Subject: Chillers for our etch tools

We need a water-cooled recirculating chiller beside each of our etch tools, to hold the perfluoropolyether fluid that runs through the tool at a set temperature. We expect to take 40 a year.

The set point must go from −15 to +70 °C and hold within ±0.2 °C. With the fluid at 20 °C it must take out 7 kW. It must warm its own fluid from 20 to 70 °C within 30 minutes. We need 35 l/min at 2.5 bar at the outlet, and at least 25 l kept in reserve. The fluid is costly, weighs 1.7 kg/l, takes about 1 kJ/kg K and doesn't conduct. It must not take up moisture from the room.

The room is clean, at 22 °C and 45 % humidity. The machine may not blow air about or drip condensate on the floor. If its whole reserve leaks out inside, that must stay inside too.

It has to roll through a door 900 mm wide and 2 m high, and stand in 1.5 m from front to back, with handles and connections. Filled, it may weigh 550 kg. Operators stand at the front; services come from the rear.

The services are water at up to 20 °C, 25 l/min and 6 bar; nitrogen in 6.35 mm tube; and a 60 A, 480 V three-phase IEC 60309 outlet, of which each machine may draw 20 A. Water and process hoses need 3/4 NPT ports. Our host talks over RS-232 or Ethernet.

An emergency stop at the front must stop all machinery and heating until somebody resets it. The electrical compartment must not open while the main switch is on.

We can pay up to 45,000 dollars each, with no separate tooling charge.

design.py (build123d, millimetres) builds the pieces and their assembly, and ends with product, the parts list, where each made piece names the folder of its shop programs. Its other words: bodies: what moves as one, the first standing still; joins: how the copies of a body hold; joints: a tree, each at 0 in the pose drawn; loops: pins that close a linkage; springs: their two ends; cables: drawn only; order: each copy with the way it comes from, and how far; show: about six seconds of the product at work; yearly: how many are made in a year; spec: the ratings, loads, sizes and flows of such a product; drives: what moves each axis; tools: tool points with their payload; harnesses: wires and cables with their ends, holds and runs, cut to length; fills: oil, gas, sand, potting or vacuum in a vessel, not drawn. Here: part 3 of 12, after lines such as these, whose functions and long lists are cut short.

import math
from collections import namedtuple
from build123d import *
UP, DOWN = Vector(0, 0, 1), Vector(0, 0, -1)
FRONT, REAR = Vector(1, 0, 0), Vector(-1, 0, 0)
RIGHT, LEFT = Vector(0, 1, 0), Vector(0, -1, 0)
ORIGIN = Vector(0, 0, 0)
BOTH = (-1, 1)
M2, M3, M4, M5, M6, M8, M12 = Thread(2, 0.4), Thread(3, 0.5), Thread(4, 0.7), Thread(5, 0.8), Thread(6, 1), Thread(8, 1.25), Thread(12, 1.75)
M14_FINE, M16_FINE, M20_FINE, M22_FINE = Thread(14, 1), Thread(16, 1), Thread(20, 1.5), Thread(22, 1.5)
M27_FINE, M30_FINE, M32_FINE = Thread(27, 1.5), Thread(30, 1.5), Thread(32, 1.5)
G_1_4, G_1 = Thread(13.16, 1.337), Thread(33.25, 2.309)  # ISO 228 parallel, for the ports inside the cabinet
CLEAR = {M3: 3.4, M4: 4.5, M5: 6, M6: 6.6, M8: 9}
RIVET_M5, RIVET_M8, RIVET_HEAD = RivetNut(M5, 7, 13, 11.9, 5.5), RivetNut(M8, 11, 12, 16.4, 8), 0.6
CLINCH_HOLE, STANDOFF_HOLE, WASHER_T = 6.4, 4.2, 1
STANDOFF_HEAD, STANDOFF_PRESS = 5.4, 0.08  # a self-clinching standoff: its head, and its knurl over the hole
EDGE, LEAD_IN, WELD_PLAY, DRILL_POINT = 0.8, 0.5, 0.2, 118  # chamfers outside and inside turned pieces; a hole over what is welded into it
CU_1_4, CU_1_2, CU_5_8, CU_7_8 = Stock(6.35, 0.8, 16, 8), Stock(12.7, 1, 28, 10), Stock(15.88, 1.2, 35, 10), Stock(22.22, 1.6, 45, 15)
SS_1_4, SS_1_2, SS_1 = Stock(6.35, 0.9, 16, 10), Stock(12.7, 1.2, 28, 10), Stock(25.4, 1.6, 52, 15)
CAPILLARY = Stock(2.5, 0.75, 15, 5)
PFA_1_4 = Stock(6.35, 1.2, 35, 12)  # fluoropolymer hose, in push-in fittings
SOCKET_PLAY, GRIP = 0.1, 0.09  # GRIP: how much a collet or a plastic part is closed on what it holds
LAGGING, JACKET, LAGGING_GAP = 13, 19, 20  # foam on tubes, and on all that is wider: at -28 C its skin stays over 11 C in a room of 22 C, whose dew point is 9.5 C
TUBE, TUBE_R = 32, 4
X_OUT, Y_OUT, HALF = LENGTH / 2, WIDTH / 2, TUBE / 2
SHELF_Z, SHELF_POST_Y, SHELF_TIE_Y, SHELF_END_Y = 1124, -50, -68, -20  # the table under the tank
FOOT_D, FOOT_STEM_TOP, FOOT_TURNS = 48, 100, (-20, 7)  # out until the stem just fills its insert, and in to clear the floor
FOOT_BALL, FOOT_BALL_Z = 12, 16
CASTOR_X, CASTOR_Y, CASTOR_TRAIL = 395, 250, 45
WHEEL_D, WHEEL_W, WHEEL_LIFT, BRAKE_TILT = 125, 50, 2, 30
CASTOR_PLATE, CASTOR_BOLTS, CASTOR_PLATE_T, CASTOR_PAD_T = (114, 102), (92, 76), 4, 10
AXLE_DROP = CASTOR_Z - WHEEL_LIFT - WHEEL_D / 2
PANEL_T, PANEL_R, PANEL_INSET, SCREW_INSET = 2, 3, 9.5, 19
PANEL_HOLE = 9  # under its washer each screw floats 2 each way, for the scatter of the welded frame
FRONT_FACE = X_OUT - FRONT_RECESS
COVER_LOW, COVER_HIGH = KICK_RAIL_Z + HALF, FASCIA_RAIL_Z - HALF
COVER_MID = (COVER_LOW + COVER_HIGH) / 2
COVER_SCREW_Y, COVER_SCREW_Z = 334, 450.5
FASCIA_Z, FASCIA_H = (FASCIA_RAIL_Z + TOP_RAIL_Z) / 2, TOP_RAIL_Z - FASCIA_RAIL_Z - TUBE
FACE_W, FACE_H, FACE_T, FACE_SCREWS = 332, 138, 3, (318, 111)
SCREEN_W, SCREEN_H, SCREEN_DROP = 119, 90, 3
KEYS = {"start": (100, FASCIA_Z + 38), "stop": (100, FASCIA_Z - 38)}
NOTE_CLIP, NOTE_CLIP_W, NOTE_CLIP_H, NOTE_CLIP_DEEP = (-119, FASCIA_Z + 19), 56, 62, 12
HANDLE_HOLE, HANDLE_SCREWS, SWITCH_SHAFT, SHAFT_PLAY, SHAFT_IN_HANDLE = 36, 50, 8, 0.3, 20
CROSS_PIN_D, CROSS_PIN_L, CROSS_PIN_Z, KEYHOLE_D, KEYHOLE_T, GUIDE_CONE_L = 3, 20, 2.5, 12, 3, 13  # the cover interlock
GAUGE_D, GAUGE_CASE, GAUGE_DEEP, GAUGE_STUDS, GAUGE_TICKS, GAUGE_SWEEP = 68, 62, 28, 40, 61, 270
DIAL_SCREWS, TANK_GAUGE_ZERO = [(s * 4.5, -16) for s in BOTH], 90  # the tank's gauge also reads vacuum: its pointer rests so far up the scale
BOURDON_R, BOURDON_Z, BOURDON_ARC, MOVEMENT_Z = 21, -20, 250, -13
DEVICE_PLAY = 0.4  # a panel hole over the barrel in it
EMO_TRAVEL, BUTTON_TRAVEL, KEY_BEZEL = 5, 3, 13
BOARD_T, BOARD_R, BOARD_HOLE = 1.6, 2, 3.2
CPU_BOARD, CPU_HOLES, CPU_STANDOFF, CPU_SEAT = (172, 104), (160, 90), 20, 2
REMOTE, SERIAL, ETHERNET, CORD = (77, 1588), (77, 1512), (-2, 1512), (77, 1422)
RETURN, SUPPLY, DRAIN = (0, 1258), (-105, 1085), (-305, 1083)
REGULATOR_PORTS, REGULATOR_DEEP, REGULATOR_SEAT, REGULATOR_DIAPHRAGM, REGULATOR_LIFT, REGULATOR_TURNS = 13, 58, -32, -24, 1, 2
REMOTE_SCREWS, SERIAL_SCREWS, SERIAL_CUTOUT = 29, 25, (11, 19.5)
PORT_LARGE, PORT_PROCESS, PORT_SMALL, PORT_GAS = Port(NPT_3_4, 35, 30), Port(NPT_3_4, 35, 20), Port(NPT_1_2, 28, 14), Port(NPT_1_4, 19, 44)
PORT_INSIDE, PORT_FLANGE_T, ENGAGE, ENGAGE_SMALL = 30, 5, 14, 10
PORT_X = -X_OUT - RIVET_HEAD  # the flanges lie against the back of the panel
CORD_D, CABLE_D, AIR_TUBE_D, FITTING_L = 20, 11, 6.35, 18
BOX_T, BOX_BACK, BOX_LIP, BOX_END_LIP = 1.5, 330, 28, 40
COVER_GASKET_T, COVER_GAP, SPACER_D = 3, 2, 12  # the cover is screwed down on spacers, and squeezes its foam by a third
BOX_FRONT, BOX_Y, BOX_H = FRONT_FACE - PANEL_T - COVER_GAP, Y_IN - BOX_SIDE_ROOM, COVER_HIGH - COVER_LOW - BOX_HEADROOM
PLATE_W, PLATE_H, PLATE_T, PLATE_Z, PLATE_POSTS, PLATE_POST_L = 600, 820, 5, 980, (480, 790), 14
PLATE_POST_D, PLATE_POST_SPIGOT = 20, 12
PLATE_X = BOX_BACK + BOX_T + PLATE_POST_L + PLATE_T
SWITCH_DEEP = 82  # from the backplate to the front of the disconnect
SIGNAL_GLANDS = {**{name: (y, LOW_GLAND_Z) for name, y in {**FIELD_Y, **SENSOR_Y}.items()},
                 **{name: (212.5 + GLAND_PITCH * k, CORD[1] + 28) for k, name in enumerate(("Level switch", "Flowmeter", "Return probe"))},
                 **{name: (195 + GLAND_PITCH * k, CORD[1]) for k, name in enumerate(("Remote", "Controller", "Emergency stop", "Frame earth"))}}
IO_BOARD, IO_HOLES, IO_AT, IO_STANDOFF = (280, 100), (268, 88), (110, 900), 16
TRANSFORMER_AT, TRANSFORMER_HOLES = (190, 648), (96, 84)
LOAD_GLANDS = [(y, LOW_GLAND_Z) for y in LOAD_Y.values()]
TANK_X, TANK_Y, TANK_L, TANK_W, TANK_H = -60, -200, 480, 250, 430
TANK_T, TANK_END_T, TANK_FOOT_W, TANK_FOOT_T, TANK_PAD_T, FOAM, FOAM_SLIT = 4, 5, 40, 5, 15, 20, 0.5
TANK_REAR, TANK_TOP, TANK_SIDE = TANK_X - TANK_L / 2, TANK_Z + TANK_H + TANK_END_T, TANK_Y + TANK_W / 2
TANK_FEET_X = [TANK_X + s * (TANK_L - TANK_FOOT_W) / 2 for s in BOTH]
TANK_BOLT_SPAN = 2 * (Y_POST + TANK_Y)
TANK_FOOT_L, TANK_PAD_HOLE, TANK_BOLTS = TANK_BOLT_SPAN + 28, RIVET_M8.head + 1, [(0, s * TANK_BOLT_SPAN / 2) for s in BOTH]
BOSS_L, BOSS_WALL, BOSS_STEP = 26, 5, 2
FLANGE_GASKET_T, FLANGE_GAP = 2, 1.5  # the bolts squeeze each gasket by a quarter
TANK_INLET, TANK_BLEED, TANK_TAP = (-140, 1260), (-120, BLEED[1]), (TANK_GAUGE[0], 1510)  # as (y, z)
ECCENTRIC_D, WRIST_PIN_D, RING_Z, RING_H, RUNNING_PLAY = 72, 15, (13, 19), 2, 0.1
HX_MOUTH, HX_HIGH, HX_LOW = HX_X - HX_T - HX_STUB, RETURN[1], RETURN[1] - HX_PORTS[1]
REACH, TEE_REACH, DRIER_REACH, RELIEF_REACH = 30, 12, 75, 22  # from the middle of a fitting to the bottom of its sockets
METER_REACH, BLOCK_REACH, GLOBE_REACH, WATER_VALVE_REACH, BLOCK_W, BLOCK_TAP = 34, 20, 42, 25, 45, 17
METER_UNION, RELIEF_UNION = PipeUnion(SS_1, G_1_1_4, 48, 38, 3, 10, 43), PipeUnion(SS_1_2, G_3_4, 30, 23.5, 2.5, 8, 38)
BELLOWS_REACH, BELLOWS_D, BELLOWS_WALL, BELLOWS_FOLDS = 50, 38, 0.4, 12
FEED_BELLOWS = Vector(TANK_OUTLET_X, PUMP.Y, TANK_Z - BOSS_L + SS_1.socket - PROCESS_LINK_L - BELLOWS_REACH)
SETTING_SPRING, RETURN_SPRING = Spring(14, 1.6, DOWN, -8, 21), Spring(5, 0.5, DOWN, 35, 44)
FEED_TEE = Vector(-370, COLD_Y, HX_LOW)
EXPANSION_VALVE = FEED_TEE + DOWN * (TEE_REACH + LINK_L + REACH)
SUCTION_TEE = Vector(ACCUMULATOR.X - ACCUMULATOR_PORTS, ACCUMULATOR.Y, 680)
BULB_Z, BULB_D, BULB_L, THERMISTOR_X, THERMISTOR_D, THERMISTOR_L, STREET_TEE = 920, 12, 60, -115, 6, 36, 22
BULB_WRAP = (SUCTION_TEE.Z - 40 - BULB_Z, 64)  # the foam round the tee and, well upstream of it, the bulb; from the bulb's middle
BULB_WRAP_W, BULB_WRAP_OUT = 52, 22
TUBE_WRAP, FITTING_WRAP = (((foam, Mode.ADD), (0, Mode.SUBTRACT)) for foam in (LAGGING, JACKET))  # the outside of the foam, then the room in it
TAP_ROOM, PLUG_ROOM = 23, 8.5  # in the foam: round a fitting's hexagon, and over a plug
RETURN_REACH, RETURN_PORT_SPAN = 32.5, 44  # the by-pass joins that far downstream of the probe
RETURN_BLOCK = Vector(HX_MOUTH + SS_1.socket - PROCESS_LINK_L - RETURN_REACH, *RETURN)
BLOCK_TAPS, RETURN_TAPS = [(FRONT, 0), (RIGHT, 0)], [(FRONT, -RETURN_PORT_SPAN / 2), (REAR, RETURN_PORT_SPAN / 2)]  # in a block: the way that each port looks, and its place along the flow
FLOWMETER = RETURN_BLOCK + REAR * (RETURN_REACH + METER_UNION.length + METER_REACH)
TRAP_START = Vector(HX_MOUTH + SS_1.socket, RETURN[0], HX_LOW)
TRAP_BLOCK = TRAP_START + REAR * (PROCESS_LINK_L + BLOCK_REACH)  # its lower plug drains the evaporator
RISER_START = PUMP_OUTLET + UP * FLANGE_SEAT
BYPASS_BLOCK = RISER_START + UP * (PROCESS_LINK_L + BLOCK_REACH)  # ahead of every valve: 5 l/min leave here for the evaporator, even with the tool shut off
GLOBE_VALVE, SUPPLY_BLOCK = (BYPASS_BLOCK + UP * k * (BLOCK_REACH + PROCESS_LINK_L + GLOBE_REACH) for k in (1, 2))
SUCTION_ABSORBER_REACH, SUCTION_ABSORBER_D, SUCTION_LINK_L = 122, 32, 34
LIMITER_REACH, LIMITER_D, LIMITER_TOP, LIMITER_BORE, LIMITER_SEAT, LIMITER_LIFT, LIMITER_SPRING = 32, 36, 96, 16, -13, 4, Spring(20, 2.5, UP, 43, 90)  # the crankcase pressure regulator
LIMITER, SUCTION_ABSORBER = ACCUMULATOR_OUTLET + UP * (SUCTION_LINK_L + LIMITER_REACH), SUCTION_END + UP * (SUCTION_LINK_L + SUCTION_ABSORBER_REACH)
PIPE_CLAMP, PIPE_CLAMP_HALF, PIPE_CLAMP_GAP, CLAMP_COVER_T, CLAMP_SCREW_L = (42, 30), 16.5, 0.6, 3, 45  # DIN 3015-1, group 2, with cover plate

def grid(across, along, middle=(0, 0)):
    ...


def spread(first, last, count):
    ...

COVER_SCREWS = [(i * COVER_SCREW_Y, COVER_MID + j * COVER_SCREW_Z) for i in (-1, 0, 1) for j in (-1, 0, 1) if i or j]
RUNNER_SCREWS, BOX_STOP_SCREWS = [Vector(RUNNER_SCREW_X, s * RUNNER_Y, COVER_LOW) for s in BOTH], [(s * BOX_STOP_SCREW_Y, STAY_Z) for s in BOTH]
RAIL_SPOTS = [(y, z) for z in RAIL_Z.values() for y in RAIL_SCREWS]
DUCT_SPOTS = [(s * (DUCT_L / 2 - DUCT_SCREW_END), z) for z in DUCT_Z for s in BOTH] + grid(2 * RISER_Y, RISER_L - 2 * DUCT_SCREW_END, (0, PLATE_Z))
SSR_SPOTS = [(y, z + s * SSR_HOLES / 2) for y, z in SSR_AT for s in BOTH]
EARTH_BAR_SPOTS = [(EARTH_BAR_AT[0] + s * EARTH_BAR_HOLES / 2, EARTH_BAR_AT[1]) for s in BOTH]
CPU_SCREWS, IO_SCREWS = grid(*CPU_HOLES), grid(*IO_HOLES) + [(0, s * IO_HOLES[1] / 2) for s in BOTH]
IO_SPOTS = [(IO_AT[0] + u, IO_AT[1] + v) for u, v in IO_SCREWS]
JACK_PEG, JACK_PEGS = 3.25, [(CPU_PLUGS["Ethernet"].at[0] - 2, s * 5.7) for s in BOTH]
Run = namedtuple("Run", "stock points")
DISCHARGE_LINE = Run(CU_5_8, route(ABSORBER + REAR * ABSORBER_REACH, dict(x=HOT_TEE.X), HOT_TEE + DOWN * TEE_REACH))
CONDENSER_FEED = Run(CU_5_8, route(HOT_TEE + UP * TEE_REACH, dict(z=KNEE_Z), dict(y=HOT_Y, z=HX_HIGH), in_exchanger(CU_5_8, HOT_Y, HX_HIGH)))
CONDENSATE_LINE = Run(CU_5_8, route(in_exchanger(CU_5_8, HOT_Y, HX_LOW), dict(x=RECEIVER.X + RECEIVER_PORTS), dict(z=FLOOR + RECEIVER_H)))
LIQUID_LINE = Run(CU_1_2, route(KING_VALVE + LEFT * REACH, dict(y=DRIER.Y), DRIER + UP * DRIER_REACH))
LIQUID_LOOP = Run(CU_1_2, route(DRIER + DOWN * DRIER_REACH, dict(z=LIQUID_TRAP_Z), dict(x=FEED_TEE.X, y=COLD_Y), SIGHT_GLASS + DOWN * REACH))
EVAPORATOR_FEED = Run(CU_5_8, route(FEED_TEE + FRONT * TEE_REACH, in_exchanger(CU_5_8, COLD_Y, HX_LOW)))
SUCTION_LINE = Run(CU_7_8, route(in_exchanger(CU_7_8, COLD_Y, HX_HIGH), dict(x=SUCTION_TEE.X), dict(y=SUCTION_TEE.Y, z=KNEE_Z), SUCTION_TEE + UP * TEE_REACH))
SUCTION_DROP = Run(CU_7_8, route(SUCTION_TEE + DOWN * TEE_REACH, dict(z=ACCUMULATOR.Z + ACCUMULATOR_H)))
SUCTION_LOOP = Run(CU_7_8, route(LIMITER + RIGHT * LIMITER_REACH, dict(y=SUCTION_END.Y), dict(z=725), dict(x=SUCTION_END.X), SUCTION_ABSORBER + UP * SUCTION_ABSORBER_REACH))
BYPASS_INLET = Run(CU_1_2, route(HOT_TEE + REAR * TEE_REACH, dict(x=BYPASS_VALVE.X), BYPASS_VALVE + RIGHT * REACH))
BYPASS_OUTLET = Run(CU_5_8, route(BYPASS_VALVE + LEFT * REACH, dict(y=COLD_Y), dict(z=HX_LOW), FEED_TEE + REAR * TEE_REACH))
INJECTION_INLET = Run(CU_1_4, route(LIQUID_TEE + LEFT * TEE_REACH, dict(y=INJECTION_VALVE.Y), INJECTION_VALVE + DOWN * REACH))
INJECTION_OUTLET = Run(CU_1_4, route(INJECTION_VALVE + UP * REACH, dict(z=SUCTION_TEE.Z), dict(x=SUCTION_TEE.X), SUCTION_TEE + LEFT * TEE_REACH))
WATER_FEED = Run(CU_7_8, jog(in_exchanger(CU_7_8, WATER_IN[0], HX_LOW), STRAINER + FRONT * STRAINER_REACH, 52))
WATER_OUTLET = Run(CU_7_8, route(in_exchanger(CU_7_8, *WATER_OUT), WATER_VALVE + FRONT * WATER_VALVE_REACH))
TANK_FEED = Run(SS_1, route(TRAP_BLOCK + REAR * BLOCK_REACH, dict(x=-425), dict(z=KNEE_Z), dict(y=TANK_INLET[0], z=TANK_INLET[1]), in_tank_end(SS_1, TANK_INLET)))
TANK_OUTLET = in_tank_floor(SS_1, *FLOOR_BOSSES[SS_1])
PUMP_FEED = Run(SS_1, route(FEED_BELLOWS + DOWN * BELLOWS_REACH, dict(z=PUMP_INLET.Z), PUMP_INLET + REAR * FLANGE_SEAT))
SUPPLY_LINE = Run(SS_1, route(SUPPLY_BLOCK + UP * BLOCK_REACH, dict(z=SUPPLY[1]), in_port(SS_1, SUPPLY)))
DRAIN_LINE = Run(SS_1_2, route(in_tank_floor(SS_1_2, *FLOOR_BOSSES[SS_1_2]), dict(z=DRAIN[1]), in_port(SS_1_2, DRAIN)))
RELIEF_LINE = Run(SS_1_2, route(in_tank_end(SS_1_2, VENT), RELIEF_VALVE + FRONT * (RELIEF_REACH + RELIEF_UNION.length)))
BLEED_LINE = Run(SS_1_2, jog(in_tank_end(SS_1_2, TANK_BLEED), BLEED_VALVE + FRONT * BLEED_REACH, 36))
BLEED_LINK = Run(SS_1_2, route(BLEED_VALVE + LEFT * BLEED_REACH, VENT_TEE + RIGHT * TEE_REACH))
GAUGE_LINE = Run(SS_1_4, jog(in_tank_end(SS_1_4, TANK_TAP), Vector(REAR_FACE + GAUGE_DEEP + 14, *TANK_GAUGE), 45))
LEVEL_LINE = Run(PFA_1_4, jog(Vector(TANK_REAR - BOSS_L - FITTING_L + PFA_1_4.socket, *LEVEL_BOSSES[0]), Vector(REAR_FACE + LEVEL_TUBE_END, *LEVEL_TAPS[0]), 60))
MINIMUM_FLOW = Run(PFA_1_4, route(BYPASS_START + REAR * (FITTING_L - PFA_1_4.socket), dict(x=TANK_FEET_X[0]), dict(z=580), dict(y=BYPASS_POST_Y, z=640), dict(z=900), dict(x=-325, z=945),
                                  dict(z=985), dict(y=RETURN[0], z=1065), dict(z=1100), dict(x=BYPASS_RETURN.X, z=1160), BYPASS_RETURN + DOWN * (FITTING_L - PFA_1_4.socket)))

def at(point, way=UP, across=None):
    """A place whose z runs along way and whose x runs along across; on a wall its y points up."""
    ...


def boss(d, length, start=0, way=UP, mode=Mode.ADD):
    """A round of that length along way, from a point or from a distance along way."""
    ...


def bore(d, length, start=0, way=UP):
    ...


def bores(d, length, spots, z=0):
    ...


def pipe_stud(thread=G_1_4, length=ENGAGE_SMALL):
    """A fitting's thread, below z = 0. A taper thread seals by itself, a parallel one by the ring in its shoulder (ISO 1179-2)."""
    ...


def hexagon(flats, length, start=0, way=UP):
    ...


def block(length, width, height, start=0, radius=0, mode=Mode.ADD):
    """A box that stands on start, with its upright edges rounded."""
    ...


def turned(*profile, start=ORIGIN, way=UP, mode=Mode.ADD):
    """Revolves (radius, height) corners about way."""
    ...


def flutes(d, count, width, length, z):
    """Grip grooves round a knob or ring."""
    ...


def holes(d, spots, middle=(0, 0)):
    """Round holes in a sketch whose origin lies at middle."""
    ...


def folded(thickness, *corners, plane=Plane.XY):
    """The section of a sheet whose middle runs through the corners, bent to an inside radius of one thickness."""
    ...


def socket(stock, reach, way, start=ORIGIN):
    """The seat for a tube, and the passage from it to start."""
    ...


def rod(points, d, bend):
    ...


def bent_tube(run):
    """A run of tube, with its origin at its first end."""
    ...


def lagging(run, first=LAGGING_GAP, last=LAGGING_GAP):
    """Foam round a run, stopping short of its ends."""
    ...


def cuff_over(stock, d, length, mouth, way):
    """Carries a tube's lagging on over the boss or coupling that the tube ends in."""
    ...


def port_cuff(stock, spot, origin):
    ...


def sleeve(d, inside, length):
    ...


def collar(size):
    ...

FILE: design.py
def make_discharge_tube():
    return bent_tube(DISCHARGE_LINE)


def make_condenser_feed_tube():
    return bent_tube(CONDENSER_FEED)


def make_condensate_tube():
    return bent_tube(CONDENSATE_LINE)


def make_liquid_tube():
    return bent_tube(LIQUID_LINE)


def make_liquid_loop_tube():
    return bent_tube(LIQUID_LOOP)


def make_evaporator_feed_tube():
    return bent_tube(EVAPORATOR_FEED)


def make_suction_tube():
    return bent_tube(SUCTION_LINE)


def make_suction_drop_tube():
    return bent_tube(SUCTION_DROP)


def make_suction_loop_tube():
    return bent_tube(SUCTION_LOOP)


def make_bypass_inlet_tube():
    return bent_tube(BYPASS_INLET)


def make_bypass_outlet_tube():
    return bent_tube(BYPASS_OUTLET)


def make_injection_inlet_tube():
    return bent_tube(INJECTION_INLET)


def make_injection_outlet_tube():
    return bent_tube(INJECTION_OUTLET)


def make_water_feed_tube():
    return bent_tube(WATER_FEED)


def make_water_outlet_tube():
    return bent_tube(WATER_OUTLET)


def make_tank_feed_tube():
    return bent_tube(TANK_FEED)


def make_pump_feed_tube():
    return bent_tube(PUMP_FEED)


def make_supply_tube():
    return bent_tube(SUPPLY_LINE)


def make_drain_tube():
    return bent_tube(DRAIN_LINE)


def make_relief_tube():
    return bent_tube(RELIEF_LINE)


def make_bleed_tube():
    return bent_tube(BLEED_LINE)


def make_bleed_link_tube():
    return bent_tube(BLEED_LINK)


def make_gauge_tube():
    return bent_tube(GAUGE_LINE)


def make_level_tube():
    return bent_tube(LEVEL_LINE)


def make_minimum_flow_hose():
    return bent_tube(MINIMUM_FLOW)


def suction_lagging():
    """Unbroken from the evaporator to the accumulator and out to the injection valve, and thicker round the tee and the bulb, with a slit for the capillary."""
    line = Run(CU_7_8, SUCTION_LINE.points[:-1] + SUCTION_DROP.points[-1:])
    branch, reach, cuff = SUCTION_TEE - line.points[0], (CU_7_8.d + BULB_D) / 2, TEE_REACH + CU_7_8.socket
    bulb, (low, high) = branch + UP * (BULB_Z - SUCTION_TEE.Z), BULB_WRAP
    with BuildPart() as wrap:
        with BuildSketch(Plane(bulb + UP * low + REAR * BULB_WRAP_OUT / 2)):
            SlotCenterToCenter(BULB_WRAP_OUT, BULB_WRAP_W)
        extrude(amount=high - low)
        bore(CU_7_8.d + LAGGING, high - low, bulb + UP * low)
        add(lagging(line, CU_7_8.socket))
        with Locations(INJECTION_OUTLET.points[0] - line.points[0]):
            add(lagging(INJECTION_OUTLET, CU_1_4.socket, CU_1_4.socket))
        block(reach + BULB_D / 2 + 1, BULB_D + 2, BULB_L + LAGGING, bulb + Vector(-(reach + BULB_D / 2 + 1) / 2, 0, -BULB_L / 2), mode=Mode.SUBTRACT)
        block(2 * reach, CAPILLARY.d, LAGGING + 5, bulb + Vector(2 - 2 * reach, 0, BULB_L / 2 + 8), mode=Mode.SUBTRACT)
        bore(CU_7_8.d + 1, 12, bulb + DOWN * 6)
        bore(CU_7_8.d + 3, 2 * cuff, branch + DOWN * cuff)
        bore(CU_1_4.d + 3, cuff, branch, LEFT)
    return wrap.part


def suction_loop_lagging():
    """Unbroken from the accumulator to the compressor, so that no water freezes in the absorber's braid."""
    valve, hose = LIMITER - SUCTION_LOOP.points[0], SUCTION_ABSORBER - SUCTION_LOOP.points[0]
    cuff, half = LIMITER_REACH + CU_7_8.socket, SUCTION_ABSORBER_REACH + CU_7_8.socket
    with BuildPart() as wrap:
        add(lagging(SUCTION_LOOP, CU_7_8.socket, CU_7_8.socket))
        for foam, mode in TUBE_WRAP:
            boss(SUCTION_ABSORBER_D + 3 + 2 * foam, 2 * half + 10, hose + UP * half, DOWN, mode)
            boss(LIMITER_D + 2 * foam, cuff + LIMITER_TOP + 10 + foam, valve + RIGHT * cuff, LEFT, mode)
            boss(CU_7_8.d + 3 + 2 * foam, LIMITER_REACH + SUCTION_LINK_L - LAGGING_GAP, valve, DOWN, mode)
    return wrap.part


def pump_feed_lagging():
    """From the tank to the pump, and loose over the bellows."""
    middle, half = FEED_BELLOWS - TANK_OUTLET, BELLOWS_REACH + SS_1.socket
    with BuildPart() as wrap:
        add(lagging(Run(SS_1, [TANK_OUTLET, *PUMP_FEED.points[1:]]), SS_1.socket))
        cuff_over(SS_1, collar(SS_1), BOSS_L - FOAM, DOWN * SS_1.socket, UP)
        for foam, mode in TUBE_WRAP:
            boss(BELLOWS_D + 2 + 2 * foam, 2 * half, middle + DOWN * half, mode=mode)
    return wrap.part


def make_drain_lagging():
    with BuildPart() as wrap:
        add(lagging(DRAIN_LINE, SS_1_2.socket, SS_1_2.socket))
        cuff_over(SS_1_2, collar(SS_1_2), BOSS_L - FOAM, DOWN * SS_1_2.socket, UP)
        port_cuff(SS_1_2, DRAIN, DRAIN_LINE.points[0])
    return wrap.part


def make_level_lagging():
    with BuildPart() as wrap:
        add(lagging(LEVEL_LINE, PFA_1_4.socket, PFA_1_4.socket))
        cuff_over(PFA_1_4, collar(G_1_4), FITTING_L + BOSS_L - FOAM, REAR * PFA_1_4.socket, FRONT)
    return wrap.part


def make_foot_lagging():
    """Over one end of a tank foot, its pad and its bolt; y = 0 is the face of the tank's foam, and z = 0 the table."""
    out, height = (TANK_FOOT_L - TANK_W) / 2 - FOAM, TANK_PAD_T + TANK_FOOT_T
    with BuildPart() as cap:
        block(TANK_FOOT_W + 2 * LAGGING, out + 2, height + JACKET, RIGHT * (out + 2) / 2)
        block(TANK_FOOT_W, out, height, RIGHT * out / 2, mode=Mode.SUBTRACT)
        bore(16, height + 6, RIGHT * ((TANK_BOLT_SPAN - TANK_W) / 2 - FOAM))
    return cap.part


def feed_lagging():
    """From the evaporator back over the hot gas tee and the expansion valve, whose power head stays out in the warm."""
    middle, valve, cuff = FEED_TEE - EVAPORATOR_FEED.points[0], EXPANSION_VALVE - EVAPORATOR_FEED.points[0], TEE_REACH + CU_5_8.socket
    with BuildPart() as wrap:
        add(lagging(EVAPORATOR_FEED, CU_5_8.socket, CU_5_8.socket))
        for foam, mode in TUBE_WRAP:
            boss(CU_5_8.d + 3 + 2 * foam, 2 * cuff, middle + REAR * cuff, FRONT, mode)
            boss(CU_1_2.d + 3 + 2 * foam, (middle - valve).length + REACH + CU_1_2.socket, middle, DOWN, mode)
            block(53 + 2 * foam, 24 + 2 * foam, 32 + 2 * foam, valve + Vector(11.5, 0, -16 - foam), radius=foam, mode=mode)
        bore(18, REACH, valve, REAR)
    return wrap.part


def trap_lagging():
    """From the evaporator to the tank, and pared where it passes the shelf post."""
    with BuildPart() as cover:
        round_the_block(ORIGIN, JACKET, Mode.ADD)
        bore(SS_1.d + LAGGING, 4 * BLOCK_W, -2 * BLOCK_W)
    with BuildPart() as room:
        round_the_block(ORIGIN, 0, Mode.ADD)
        for way, _ in BLOCK_TAPS:
            boss(TAP_ROOM, BLOCK_W / 2 + PLUG_ROOM, 0, way)
    with BuildPart() as wrap:
        add(lagging(Run(SS_1, [TRAP_START, *TANK_FEED.points[1:]]), SS_1.socket, SS_1.socket))
        cuff_over(SS_1, collar(SS_1), BOSS_L - FOAM, Vector(TANK_REAR - BOSS_L, *TANK_INLET) - TRAP_START, FRONT)
        with Locations(at(TRAP_BLOCK - TRAP_START, REAR, DOWN)):
            add(cover.part)
            add(room.part, mode=Mode.SUBTRACT)
        block(TUBE, TUBE, SHELF_Z, Vector(TANK_FEET_X[0], SHELF_POST_Y, 0) - TRAP_START, mode=Mode.SUBTRACT)
        bore(CU_5_8.d + LAGGING, 4 * BLOCK_W, EVAPORATOR_FEED.points[0] - TRAP_START, REAR)
    return wrap.part


def round_the_block(start, foam, mode, reach=BLOCK_REACH):
    half = reach + SS_1.socket + foam
    block(BLOCK_W + 2 * foam, BLOCK_W + 2 * foam, 2 * half, start + DOWN * half, radius=foam, mode=mode)


def return_lagging():
    """From the return port to the evaporator, past the suction line; the origin is the return block's, and probe, by-pass and pickup stay free."""
    meter, first, last = (x - RETURN_BLOCK.X for x in (FLOWMETER.X, PORT_X + PORT_INSIDE, HX_MOUTH))
    nuts = METER_REACH + FLANGE_GAP + 2 * METER_UNION.collar
    with BuildPart() as wrap:
        cuff_over(SS_1, PORT_PROCESS.d, PORT_INSIDE - PORT_FLANGE_T, UP * first, DOWN)
        for foam, mode in FITTING_WRAP:
            boss(SS_1.d + 2 * foam, last - first, first, mode=mode)
            round_the_block(ORIGIN, foam, mode, RETURN_REACH)
            boss(56 + 2 * foam, 2 * (nuts + foam), meter - nuts - foam, mode=mode)
        for way, along in (*RETURN_TAPS, (FRONT, meter)):
            bore(TAP_ROOM, 2 * BLOCK_W, UP * along, way)
        with Locations(RETURN_SEAT.inverse()):
            add(rod(SUCTION_LINE.points, CU_7_8.d + LAGGING, CU_7_8.bend), mode=Mode.SUBTRACT)
    return wrap.part


def supply_lagging():
    """Unbroken from the pump to the supply port, and pared under the shelf rail; the flow valve's bonnet, the probe and the taps stay free."""
    line = Run(SS_1, [RISER_START, *SUPPLY_LINE.points[1:]])
    valve, taps, bypass, rail = (spot - line.points[0] for spot in (GLOBE_VALVE, SUPPLY_BLOCK, BYPASS_BLOCK, Vector(TANK_FEET_X[0], SUPPLY[0], SHELF_Z - HALF)))
    cuff = GLOBE_REACH + SS_1.socket
    with BuildPart() as wrap:
        add(lagging(line, SS_1.socket, SS_1.socket))
        port_cuff(SS_1, SUPPLY, line.points[0])
        for foam, mode in FITTING_WRAP:
            round_the_block(taps, foam, mode)
            round_the_block(bypass, foam, mode)
            boss(62 + 2 * foam, 72 + 2 * foam, valve + DOWN * (36 + foam), mode=mode)
        bore(SS_1.d, taps.Z + 2 * BLOCK_W)
        bore(SS_1.d + 3, 2 * cuff, valve + DOWN * cuff)
        for d, start, way in ((44, valve, LEFT), (TAP_ROOM, taps, LEFT), (28, taps, FRONT), (TAP_ROOM, bypass, REAR), (TAP_ROOM, taps + FRONT * (BLOCK_W / 2 + STREET_TEE), RIGHT)):
            bore(d, 2 * BLOCK_W, start, way)
        bore(TAP_ROOM, BLOCK_W / 2 + PLUG_ROOM, bypass, LEFT)
        block(TUBE, 2 * BLOCK_W, TUBE, rail, mode=Mode.SUBTRACT)
    return wrap.part


# ---- Electrical enclosure and controller

def make_enclosure_body():
    """Back, sides and lips in one; the origin is the middle of the back's lower edge."""
    back, front, side, lip = BOX_T / 2, BOX_FRONT - BOX_BACK - BOX_T / 2, BOX_Y - BOX_T / 2, BOX_Y - BOX_LIP
    with BuildPart() as body:
        extrude(folded(BOX_T, (front, -lip), (front, -side), (back, -side), (back, side), (front, side), (front, lip)), BOX_H, dir=UP)
        for y, z in COVER_SCREWS:
            if y:
                bore(CLINCH_HOLE, BOX_T, (BOX_FRONT - BOX_BACK, y, z - COVER_LOW), REAR)
        for y, z in BOX_STOP_SCREWS:
            bore(PANEL_HOLE, BOX_T, (0, y, z - COVER_LOW), FRONT)
        for barrel, (y, z) in [(M32_FINE, CORD), *[(M20_FINE, spot) for spot in (*LOAD_GLANDS, *SIGNAL_GLANDS.values())]]:
            bore(barrel.d + DEVICE_PLAY, BOX_T, (0, y, z - COVER_LOW), FRONT)
        for y, z in grid(*PLATE_POSTS, (0, PLATE_Z)):
            bore(PLATE_POST_SPIGOT, BOX_T, (0, y, z - COVER_LOW), FRONT)
    return body.part


def enclosure_end(screw):
    """Floor or roof, welded into the body; screw is the height of the cover's screw in its lip."""
    depth = BOX_FRONT - BOX_BACK
    with BuildPart() as end:
        extrude(folded(BOX_T, (BOX_T, BOX_T / 2), (depth - BOX_T / 2, BOX_T / 2), (depth - BOX_T / 2, BOX_END_LIP), plane=Plane.XZ), BOX_Y - BOX_LIP - 0.2, both=True)
        block(depth - 4 * BOX_T, 2 * (BOX_Y - BOX_T), BOX_T, (depth / 2 - BOX_T, 0, 0), radius=2)
        bore(CLINCH_HOLE, BOX_T, (depth, 0, screw), REAR)
    return end.part


def make_enclosure_floor():
    with BuildPart() as floor:
        add(enclosure_end(COVER_MID - COVER_SCREW_Z - COVER_LOW))
        bores(PANEL_HOLE, BOX_T, [(screw.X - BOX_BACK, screw.Y) for screw in RUNNER_SCREWS])
    return floor.part


def make_enclosure_roof():
    return enclosure_end(COVER_LOW + BOX_H - COVER_MID - COVER_SCREW_Z)


def make_cover_gasket():
    with BuildPart() as gasket:
        with BuildSketch():
            RectangleRounded(2 * BOX_Y - 1, BOX_H - 1, PANEL_R)
            RectangleRounded(2 * (BOX_Y - BOX_LIP), BOX_H - 2 * BOX_END_LIP + 2, PANEL_R, mode=Mode.SUBTRACT)
            holes(SPACER_D + 1, COVER_SCREWS, (0, COVER_LOW + BOX_H / 2))
        extrude(amount=COVER_GASKET_T)
    return gasket.part


def make_cover_spacer():
    return sleeve(SPACER_D, CLEAR[M5], COVER_GAP)


def make_backplate_post():
    """Its spigot sets it in the enclosure's back, where it is plug welded."""
    with BuildPart() as post:
        boss(PLATE_POST_D, PLATE_POST_L)
        boss(PLATE_POST_SPIGOT - WELD_PLAY, BOX_T, -BOX_T)
        bore(M5.d, PLATE_POST_L + BOX_T, -BOX_T)
    return post.part


def make_backplate():
    middle = (0, PLATE_Z)
    with BuildPart() as plate:
        with BuildSketch():
            RectangleRounded(PLATE_W, PLATE_H, 5)
            holes(CLEAR[M5], grid(*PLATE_POSTS))
            holes(M4.d, RAIL_SPOTS + DUCT_SPOTS + SSR_SPOTS + EARTH_BAR_SPOTS, middle)
            holes(M5.d, grid(*TRANSFORMER_HOLES, TRANSFORMER_AT), middle)
            holes(STANDOFF_HOLE, IO_SPOTS, middle)
        extrude(amount=PLATE_T)
    return plate.part


def make_controller_face():
    with BuildPart() as face:
        with BuildSketch():
            RectangleRounded(FACE_W, FACE_H, 2)
            with Locations((0, -SCREEN_DROP)):
                RectangleRounded(SCREEN_W, SCREEN_H, 2, mode=Mode.SUBTRACT)
            holes(CLEAR[M4], grid(*FACE_SCREWS))
            holes(M16_FINE.d + DEVICE_PLAY, KEYS.values(), (0, FASCIA_Z))
        extrude(amount=FACE_T)
        bores(STANDOFF_HEAD, CPU_SEAT, CPU_SCREWS)  # blind seats for the board's standoffs
    return face.part


def bare_board(size, screws, pegs=()):
    with BuildPart() as board:
        with BuildSketch():
            RectangleRounded(*size, BOARD_R)
            holes(BOARD_HOLE, screws)
            if pegs:
                holes(JACK_PEG, pegs)
        extrude(amount=BOARD_T)
    return board.part


def make_controller_board():
    return bare_board(CPU_BOARD, CPU_SCREWS, JACK_PEGS)


def make_interface_board():
    return bare_board(IO_BOARD, IO_SCREWS)


# ---- Fasteners

def pan_screw(size, length):
    head, height = {M3: (5.6, 2.4), M4: (8, 3.1), M5: (9.5, 3.7)}[size]
    with BuildPart() as screw:
        boss(head, height)
        fillet(screw.edges().filter_by(GeomType.CIRCLE).sort_by(Axis.Z)[-1], 0.55 * height)
        boss(size.d, length, -length)
        for slot in ((0.9 * size.d, 0.2 * size.d), (0.2 * size.d, 0.9 * size.d)):
            block(*slot, height, height / 2, mode=Mode.SUBTRACT)
    return screw.part


def hex_bolt(length):
    with BuildPart() as bolt:
        hexagon(13, 5.3)
        boss(M8.d, length, -length)
    return bolt.part


def nut(size, flats, height):
    with BuildPart() as part:
        hexagon(flats, height)
        bore(size.d, height)
    return part.part


def rivet_nut(size):
    with BuildPart() as part:
        boss(size.head, RIVET_HEAD)
        boss(size.hole, size.length, -size.length)
        bore(size.thread.d, size.length, -size.length)
        bore(1.12 * size.thread.d, size.length, size.threaded - size.length)
    return part.part


def make_panel_screw():
    return pan_screw(M5, 16)


def make_device_screw():
    return pan_screw(M4, 10)


def make_controller_screw():
    return pan_screw(M4, 10)


def make_small_screw():
    return pan_screw(M3, 6)


def socket_screw(length):
    """ISO 4762."""
    with BuildPart() as screw:
        boss(10, M6.d)
        chamfer(screw.edges().sort_by(Axis.Z)[-1], 0.5)
        boss(M6.d, length, 0, DOWN)
        with BuildSketch(Plane.XY.offset(M6.d)):
            RegularPolygon(2.5, 6, major_radius=False)
        extrude(amount=-3.3, mode=Mode.SUBTRACT)
    return screw.part


def make_socket_screw():
    return socket_screw(25)

def make_clamp_screw():
    return socket_screw(CLAMP_SCREW_L)


def make_short_bolt():
    return hex_bolt(12)


def make_mount_bolt():
    return hex_bolt(20)


def make_flange_bolt():
    return hex_bolt(25)


def make_tank_bolt():
    return hex_bolt(40)


def make_panel_washer():
    with BuildPart() as washer:
        turned((2.65, 0), (7.5, 0), (7.3, 1.6), (6.5, 2.5), (5.6, 2.3), (4.9, WASHER_T), (2.65, WASHER_T))
    return washer.part


def make_hex_nut():
    return nut(M8, 13, 6.8)


def make_panel_rivet_nut():
    return rivet_nut(RIVET_M5)


def make_tank_rivet_nut():
    return rivet_nut(RIVET_M8)


def make_clinch_nut():
    with BuildPart() as part:
        boss(8.7, 2)
        boss(CLINCH_HOLE, 0.9, -0.9)
        bore(M5.d, 2.9, -0.9)
    return part.part


def make_controller_standoff():
    """Concealed head: pressed into its blind seat, the collar drives the sheet into the undercut."""
    with BuildPart() as standoff:
        boss(STANDOFF_HEAD + STANDOFF_PRESS, CPU_SEAT - 0.5)
        hexagon(STANDOFF_HEAD + 1, 1, CPU_SEAT)
        boss(STANDOFF_HOLE, CPU_STANDOFF)
        bore(M3.d, CPU_STANDOFF, CPU_SEAT)
    return standoff.part


def make_interface_standoff():
    """Pressed in from behind the backplate, up to its head."""
    with BuildPart() as standoff:
        hexagon(STANDOFF_HEAD, 1, -1)
        boss(STANDOFF_HOLE + STANDOFF_PRESS, PLATE_T)
        boss(STANDOFF_HOLE, IO_STANDOFF)
        bore(M3.d, IO_STANDOFF + 1, -1)
    return standoff.part


# ---- Feet and castors

def foot_ball(play, mode):
    """The stem's ball end is snapped into the pad, which stands still as the stem turns"""
    boss(FOOT_BALL - 2 + 4 * play, 30 - FOOT_BALL_Z, FOOT_BALL_Z, mode=mode)
    with Locations(UP * (FOOT_BALL_Z + play / 2)):
        Sphere((FOOT_BALL + play) / 2, mode=mode)


def make_foot_pad():
    corners = {(FOOT_D / 2, 0): 4, (FOOT_D / 2, 20): 9, (12, 20): 3, (10.5, 29): 2}  # with the radius at each
    with BuildPart() as pad:
        with BuildSketch(Plane.XZ) as section:
            Polygon((0, 0), *corners, (0, 29), align=None)
            for corner, radius in corners.items():
                fillet(section.vertices().sort_by_distance(corner)[0], radius)
        revolve()
        foot_ball(RUNNING_PLAY, Mode.SUBTRACT)
    return pad.part


def make_foot_stem():
    with BuildPart() as stem:
        boss(M12.d, FOOT_STEM_TOP - 30, 30)
        hexagon(14, 7, 30)
        foot_ball(0, Mode.ADD)
    return stem.part


def make_castor_plate():
    with BuildPart() as plate:
        block(*CASTOR_PLATE, CASTOR_PLATE_T, -CASTOR_PLATE_T, radius=8)
        turned((0, 0), (36, 0), (36, -11), (9, -11), (9, -15.1), (15, -15.1), (15, -18), (0, -18))  # race and king pin
        bores(CLEAR[M8], CASTOR_PLATE_T, grid(*CASTOR_BOLTS), -CASTOR_PLATE_T)
    return plate.part


def make_castor_fork():
    axle, inside = Vector(CASTOR_TRAIL, 0, -AXLE_DROP), WHEEL_W / 2 + 4
    with BuildPart() as fork:
        boss(80, 4, -15)
        for side in BOTH:
            with BuildSketch(Plane.XZ.offset(side * inside)):
                Polygon((-22, -12), (-22, -24), (axle.X - 12, axle.Z - 10), (axle.X + 15, axle.Z + 4), (36, -12), align=None)
                with Locations((axle.X, axle.Z)):
                    Circle(16)
            extrude(amount=side * 4)
            hexagon(19, 9, axle + RIGHT * side * (inside + 4), RIGHT * side)
        boss(12, 2 * inside + 34, axle + LEFT * (inside + 17), RIGHT)
        with Locations(Pos(axle + RIGHT * (inside + 5.5)) * Rot(0, BRAKE_TILT, 0)):  # the side brake's rocker with its two treads, let off
            with Locations(UP * 3):
                Box(76, 3, 22)
            with Locations(*[(side * 30, 10.5, 15.5) for side in BOTH]):
                Box(24, 24, 3)
        bore(18.1, 4, -15)
    return fork.part


def make_castor_wheel():
    with BuildPart() as wheel:
        boss(WHEEL_D, WHEEL_W, -WHEEL_W / 2)
        fillet(wheel.edges().filter_by(GeomType.CIRCLE), 5)
        for way in (UP, DOWN):
            bore(WHEEL_D - 30, 6, WHEEL_W / 2 - 6, way)
            boss(36, WHEEL_W / 2 + 3.8, 0, way)
            bore(12.1, WHEEL_W, 0, way)
    return wheel.part


# ---- Instruments and controls; z = 0 is the face of the panel that carries each

def make_gauge_case():
    with BuildPart() as case:
        turned((0, -GAUGE_DEEP), (GAUGE_CASE / 2, -GAUGE_DEEP), (GAUGE_CASE / 2, 0), (GAUGE_D / 2, 0), (GAUGE_D / 2, 6.5), (29, 6.5), (29, -2), (28.5, -2), (30, -5),
               (30, 1 - GAUGE_DEEP), (0, 1 - GAUGE_DEEP))
        fillet(case.edges().group_by(Axis.Z)[-1].sort_by(SortBy.LENGTH)[-1], 4)
        hexagon(17, 24, GAUGE_DEEP, DOWN)
        socket(SS_1_4, 14, DOWN, DOWN * GAUGE_DEEP)
        bore(2, 1, -GAUGE_DEEP)
        for side in BOTH:
            boss(M5.d, 12, (side * GAUGE_STUDS / 2, 0, -GAUGE_DEEP), DOWN)
    return case.part


def make_bourdon_tube():
    """Pressure comes in through its stem and opens its curl."""
    floor = 1 - GAUGE_DEEP
    with BuildPart() as tube:
        block(BOURDON_R + 8, 8, MOVEMENT_Z - floor, (BOURDON_R / 2, 0, floor))
        for wall, mode in ((0.3, Mode.ADD), (0, Mode.SUBTRACT)):
            with BuildSketch(Plane.XZ), Locations((BOURDON_R, BOURDON_Z)):
                Rectangle(2.4 + 2 * wall, 10 + 2 * wall)
            revolve(axis=Axis.Z, revolution_arc=BOURDON_ARC + 20 * wall, mode=mode)
        bore(2, BOURDON_Z - floor + 2, floor)
        bore(1.5, BOURDON_R, UP * BOURDON_Z, FRONT)
    return tube.part


def make_gauge_movement():
    """Plate, pillars, toothed sector and the link to the tube's tip as one"""
    tip, height = Vector(BOURDON_R, 0, BOURDON_Z + 5.3).rotate(Axis.Z, BOURDON_ARC), -2 - MOVEMENT_Z
    with BuildPart() as movement:
        block(18, 28, 1.5, (0, -8, MOVEMENT_Z), radius=2)
        boss(5, height, MOVEMENT_Z)
        boss(1.5, 2, tip)
        for x, y in DIAL_SCREWS:
            boss(4, height, (x, y, MOVEMENT_Z))
        with BuildSketch(Plane.XY.offset(MOVEMENT_Z)), Locations((0, -12)):
            Circle(10)
            Polygon((0, -2), (9, 11), (-9, 11), align=None, mode=Mode.INTERSECT)
        extrude(amount=3)
        bore(2 + RUNNING_PLAY, height, MOVEMENT_Z + 1)
        bores(M2.d, 5, DIAL_SCREWS, -7)
    return movement.part


def make_gauge_dial():
    with BuildPart() as dial:
        boss(58, 1, -2)
        bores(2.4, 1, [(0, 0), *DIAL_SCREWS], -2)
        with BuildSketch(Plane.XY.offset(-1)):
            for k, angle in enumerate(spread(90 - GAUGE_SWEEP / 2, 90 + GAUGE_SWEEP / 2, GAUGE_TICKS)):
                length, width = (2.5, 0.45) if k % 5 else (3.5, 0.45) if k % 10 else (5.5, 1)
                with Locations(Rot(0, 0, angle) * Pos(26 - length / 2, 0)):
                    Rectangle(length, width)
        extrude(amount=-0.4, mode=Mode.SUBTRACT)
    return dial.part


def make_dial_screw():
    with BuildPart() as screw:
        boss(3.8, 0.9, -1)
        boss(M2.d, 5, -6)
        block(3.8, 0.6, 1, -0.6, mode=Mode.SUBTRACT)
    return screw.part


def make_gauge_pointer():
    with BuildPart() as pointer:
        boss(6.5, 2.4, RUNNING_PLAY - 1)
        boss(2, 12, MOVEMENT_Z + 1 + RUNNING_PLAY)
        with BuildSketch(Plane.XY.offset(0.5)):
            Polygon((-11.5, 0), (-10.5, -4), (-3, -1.2), (25, -0.2), (25, 0.2), (-3, 1.2), (-10.5, 4), align=None, rotation=90 + GAUGE_SWEEP / 2)
        extrude(amount=0.6)
    return pointer.part


def make_gauge_window():
    with BuildPart() as window:
        boss(58, 2, 4)
    return window.part


def make_gauge_bracket():
    back, leg = -GAUGE_DEEP - 2.75, GAUGE_CASE / 2 + 5
    with BuildPart() as bracket:
        extrude(folded(1.5, (-leg, -PANEL_T), (-leg, back), (leg, back), (leg, -PANEL_T), plane=Plane.XZ), 15, both=True)
        bores(CLEAR[M5], 4, [(s * GAUGE_STUDS / 2, 0) for s in BOTH], back - 2)
        bore(22, 4, back - 2)
    return bracket.part


def make_emergency_stop_body():
    with BuildPart() as body:
        boss(M22_FINE.d, 28, -26)
        boss(29.5, 11, 2)
        bore(16.1, 30, -10)
    return body.part


def make_emergency_stop_head():
    with BuildPart() as head:
        boss(40, 15, 24)
        fillet(head.edges().filter_by(GeomType.CIRCLE).sort_by(Axis.Z)[-1], 5)
        flutes(42, 16, 4, 9, 24)
        boss(16, 34 - EMO_TRAVEL, EMO_TRAVEL - 10)
    return head.part


def make_emergency_stop_guard():
    with BuildPart() as guard:
        turned((11.2, 0), (38, 0), (38, 8), (34.5, 38), (32.5, 38), (35.5, 2), (11.2, 2))
    return guard.part


def make_operator_nut():
    return nut(M22_FINE, 28, 6)


def make_contact_block():
    with BuildPart() as contacts:
        block(42, 28, 34, -50, radius=2)
        bore(M22_FINE.d, 10, -26)
    return contacts.part


def make_reset_button_body():
    with BuildPart() as body:
        turned((0, -26), (M22_FINE.d / 2, -26), (M22_FINE.d / 2, 0), (15, 0), (15, 8), (13.5, 10), (11.1, 10), (11.1, 2), (0, 2))
        turned((12, 0), (15.8, 0), (15.8, 3), (15, 4), (12, 4))
    return body.part


def make_reset_button_cap():
    with BuildPart() as cap:
        boss(22, 5, 2 + BUTTON_TRAVEL)
    return cap.part


def make_key_body():
    with BuildPart() as body:
        block(24, 19, KEY_BEZEL, radius=1)
        boss(M16_FINE.d, 32, -32)
        block(20.2, 16.2, KEY_BEZEL, 2, mode=Mode.SUBTRACT)
    return body.part


def make_start_key():
    with BuildPart() as key:
        block(20, 16, KEY_BEZEL - 1 - BUTTON_TRAVEL, 2 + BUTTON_TRAVEL, radius=1)
    return key.part


def make_stop_key():
    return make_start_key()


def make_touch_screen():
    with BuildPart() as screen:
        block(144, 104, 11, -11)
        block(SCREEN_W - 1, SCREEN_H - 1, 1.5, radius=2)
    return screen.part


def make_note_clip():
    """Back and jaw meet in two ears, and a round is pressed into the jaw."""
    with BuildPart() as clip:
        for z in (0, NOTE_CLIP_DEEP - 1):
            block(NOTE_CLIP_W, NOTE_CLIP_H, 1, z, radius=2)
        for side in BOTH:
            block(1, 9, NOTE_CLIP_DEEP, (side * (NOTE_CLIP_W - 1) / 2, 0, 0))
        block(NOTE_CLIP_W - 4, 1, NOTE_CLIP_DEEP - 1.5, (0, 0.5 - NOTE_CLIP_H / 2, 1.5))
        turned((0, NOTE_CLIP_DEEP), (24.5, NOTE_CLIP_DEEP), (23, NOTE_CLIP_DEEP - 0.6), (0, NOTE_CLIP_DEEP - 0.6), mode=Mode.SUBTRACT)
    return clip.part


def make_main_switch_base():
    """Behind the cover, a cone leads the shaft to a keyhole that its cross pin passes only at OFF."""
    with BuildPart() as base:
        turned((12.1, 0), (38.5, 0), (38.5, 9), (36, 16), (12.1, 16))
        bores(M4.d, 12, [(0, s * HANDLE_SCREWS / 2) for s in BOTH])
        bore(30.2, 4.1)
        rim = (HANDLE_HOLE - DEVICE_PLAY) / 2
        turned((KEYHOLE_D / 2, 0), (KEYHOLE_D / 2, -KEYHOLE_T), (rim - 1.5, -GUIDE_CONE_L), (rim, -GUIDE_CONE_L), (rim, 0))
        block(CROSS_PIN_L + 2, CROSS_PIN_D + 1.5, GUIDE_CONE_L, -GUIDE_CONE_L, mode=Mode.SUBTRACT)
    return base.part


def make_main_switch_handle():
    with BuildPart() as handle:
        for z, radius, tail, reach in ((16.2, 34, 19, 72), (24, 32.5, 18.7, 71.5), (33, 27.5, 17.8, 70.5), (40, 21.5, 16.6, 69), (44, 16, 14.5, 67)):
            with BuildSketch(Plane.XY.offset(z)):
                with BuildLine():
                    shoulder = Vector(radius, 0).rotate(Axis.Z, 104 - radius)
                    ThreePointArc(shoulder, (-radius, 0), (shoulder.X, -shoulder.Y))
                    for side in BOTH:
                        TangentArc((shoulder.X, side * shoulder.Y), (reach - 3, side * tail), tangent=(shoulder.Y, -side * shoulder.X))
                    ThreePointArc((reach - 3, -tail), (reach, 0), (reach - 3, tail))
                make_face()
        loft()
        block(4, 3, 6, (-34, 0, 16.2), radius=1)  # pointer
        boss(24, 16, 1)
        boss(30, 3, 1)
        block(SWITCH_SHAFT + SHAFT_PLAY, SWITCH_SHAFT + SHAFT_PLAY, SHAFT_IN_HANDLE + 4, mode=Mode.SUBTRACT)
        block(CROSS_PIN_L + 1, CROSS_PIN_D + 1, CROSS_PIN_Z + 5, mode=Mode.SUBTRACT)
        block(68, 7, 8, (29, 0, 38), mode=Mode.SUBTRACT)  # bed of the padlock hasp
        block(15, 40, 8, (56, 0, 38), mode=Mode.SUBTRACT)
    return handle.part


def make_padlock_hasp():
    with BuildPart() as hasp:
        with BuildSketch(Plane.XZ) as side:
            Polygon((-5, 38), (62, 38), (62, 50), (48, 50), (42, 46.5), (32, 46.5), (30, 45), (-5, 45), align=None)
            fillet(side.vertices().group_by(Axis.Y)[-1], 4)
        extrude(amount=3.5, both=True)
        block(10, 26, 4, (56, 0, 38))
    return hasp.part


SHAFT_L = FRONT_FACE + SHAFT_IN_HANDLE - (PLATE_X + SWITCH_DEEP - 30)


def make_main_switch_shaft():
    """Pointed, with a cross pin that lies across the base's keyhole at ON and so holds the cover."""
    with BuildPart() as shaft:
        block(SWITCH_SHAFT, SWITCH_SHAFT, SHAFT_L)
        chamfer(shaft.edges().group_by(Axis.Z)[-1], 3)
        boss(CROSS_PIN_D, CROSS_PIN_L, (-CROSS_PIN_L / 2, 0, SHAFT_L - SHAFT_IN_HANDLE + CROSS_PIN_Z), FRONT)
        boss(20, 40)
        boss(26, 4)
    return shaft.part


def make_regulator_body():
    """The inlet leads under the poppet's seat; outlet and gauge leave from under the diaphragm."""
    floor = REGULATOR_DIAPHRAGM - 4
    with BuildPart() as body:
        block(42, 42, 44, -44 - PANEL_T, radius=6)
        boss(M30_FINE.d, 12, -PANEL_T)
        boss(20, 18, 10)
        for way, top in ((FRONT, floor), (RIGHT, floor), (REAR, REGULATOR_SEAT - 4.5)):  # push-in ports on its back: outlet, gauge and inlet
            boss(12, 14, way * REGULATOR_PORTS + DOWN * REGULATOR_DEEP)
            bore(4, REGULATOR_DEEP + top, way * REGULATOR_PORTS + DOWN * REGULATOR_DEEP)
        bore(3, REGULATOR_PORTS, UP * (REGULATOR_SEAT - 7), REAR)
        turned((0, -RETURN_SPRING.fixed), (4, -RETURN_SPRING.fixed), (4, REGULATOR_SEAT), (1.75, REGULATOR_SEAT), (1.75, floor), (16, floor), (16, -8), (8, -8), (8, 16),
               (M6.d / 2, 16), (M6.d / 2, 28), (0, 28), mode=Mode.SUBTRACT)
        bore(36, 1, REGULATOR_DIAPHRAGM)
    return body.part


def make_regulator_diaphragm():
    with BuildPart() as diaphragm:
        boss(36, 1, REGULATOR_DIAPHRAGM)
        boss(22, -SETTING_SPRING.fixed - REGULATOR_DIAPHRAGM, REGULATOR_DIAPHRAGM)
    return diaphragm.part


def make_regulator_poppet():
    with BuildPart() as poppet:
        boss(6, RETURN_SPRING.moving + REGULATOR_SEAT, -RETURN_SPRING.moving)
        boss(2, REGULATOR_DIAPHRAGM - REGULATOR_SEAT, REGULATOR_SEAT)
    return poppet.part


def make_regulator_return_spring():
    return coil_spring(RETURN_SPRING)


def make_regulator_setting_spring():
    return coil_spring(SETTING_SPRING)


def make_regulator_screw():
    with BuildPart() as screw:
        boss(SETTING_SPRING.d + 1, 2, -SETTING_SPRING.moving)
        boss(M6.d, 22, -SETTING_SPRING.moving)
        block(4, 4, 7, 30)
    return screw.part


def make_regulator_nut():
    with BuildPart() as part:
        boss(49, 8)
        flutes(51, 12, 6, 8, 0)
        bore(M30_FINE.d, 8)
    return part.part


def make_regulator_knob():
    with BuildPart() as knob:
        boss(39, 28, 12.2)
        fillet(knob.edges().filter_by(GeomType.CIRCLE).sort_by(Axis.Z)[-1], 5)
        flutes(40, 18, 3.5, 30, 16)
        bore(20.1, 18, 12)
        block(4 - GRIP, 4 - GRIP, 7, 30, mode=Mode.SUBTRACT)
        bore(22, 2, 39)
    return knob.part


def push_in_fitting(thread, flats):
    with BuildPart() as fitting:
        pipe_stud(thread)
        hexagon(flats, 10, 2)
        boss(12, FITTING_L)
        bore(4, 30, -ENGAGE_SMALL)
    return fitting.part


def make_push_in_fitting():
    with BuildPart() as fitting:
        add(push_in_fitting(G_1_4, 19))
        bore(PFA_1_4.d - GRIP, PFA_1_4.socket, FITTING_L - PFA_1_4.socket)
    return fitting.part


def make_remote_socket():
    with BuildPart() as part:
        block(37, 37, 4, -4 - PANEL_T, radius=3)
        boss(M27_FINE.d, 32, -18)
        bores(M3.d, 4, grid(REMOTE_SCREWS, REMOTE_SCREWS), -4 - PANEL_T)
    return part.part


def make_remote_plug():
    with BuildPart() as plug:
        turned((M27_FINE.d / 2, 4), (17, 4), (17, 20), (13, 22), (13, 40), (14.5, 40), (14.5, 50), (13, 50), (13, 42), (10.5, 42), (10.5, 28), (0, 28), (0, 14), (M27_FINE.d / 2, 14))
        flutes(35, 14, 3.5, 16, 4)
    return plug.part


def d_outline(grow, z=0):
    """The keystone of a DE-9 shell."""
    with BuildSketch(Plane.XY.offset(z)) as outline:
        Trapezoid(17.4 + 2 * grow, 7.9 + 2 * grow, 80, rotation=90)
        fillet(outline.vertices(), 2.5 + grow)
    return outline.sketch


def make_serial_socket():
    with BuildPart() as part:
        block(12.5, 31, 4, -4 - PANEL_T, radius=1)
        extrude(d_outline(0, -14), 18)
        extrude(d_outline(-0.6), 4, mode=Mode.SUBTRACT)
        bores(M3.d, 4, [(0, s * SERIAL_SCREWS / 2) for s in BOTH], -4 - PANEL_T)
    return part.part


def make_serial_insert():
    with BuildPart() as insert:
        extrude(d_outline(-0.6), 4)
        bores(1.1, 4, [(1.42 * (-1) ** k, 1.385 * k) for k in range(-4, 5)])
    return insert.part


def make_jack_screw():
    with BuildPart() as screw:
        hexagon(4.8, 5)
        boss(M3.d, 6, -6)
        bore(2.4, 4, 1)
    return screw.part
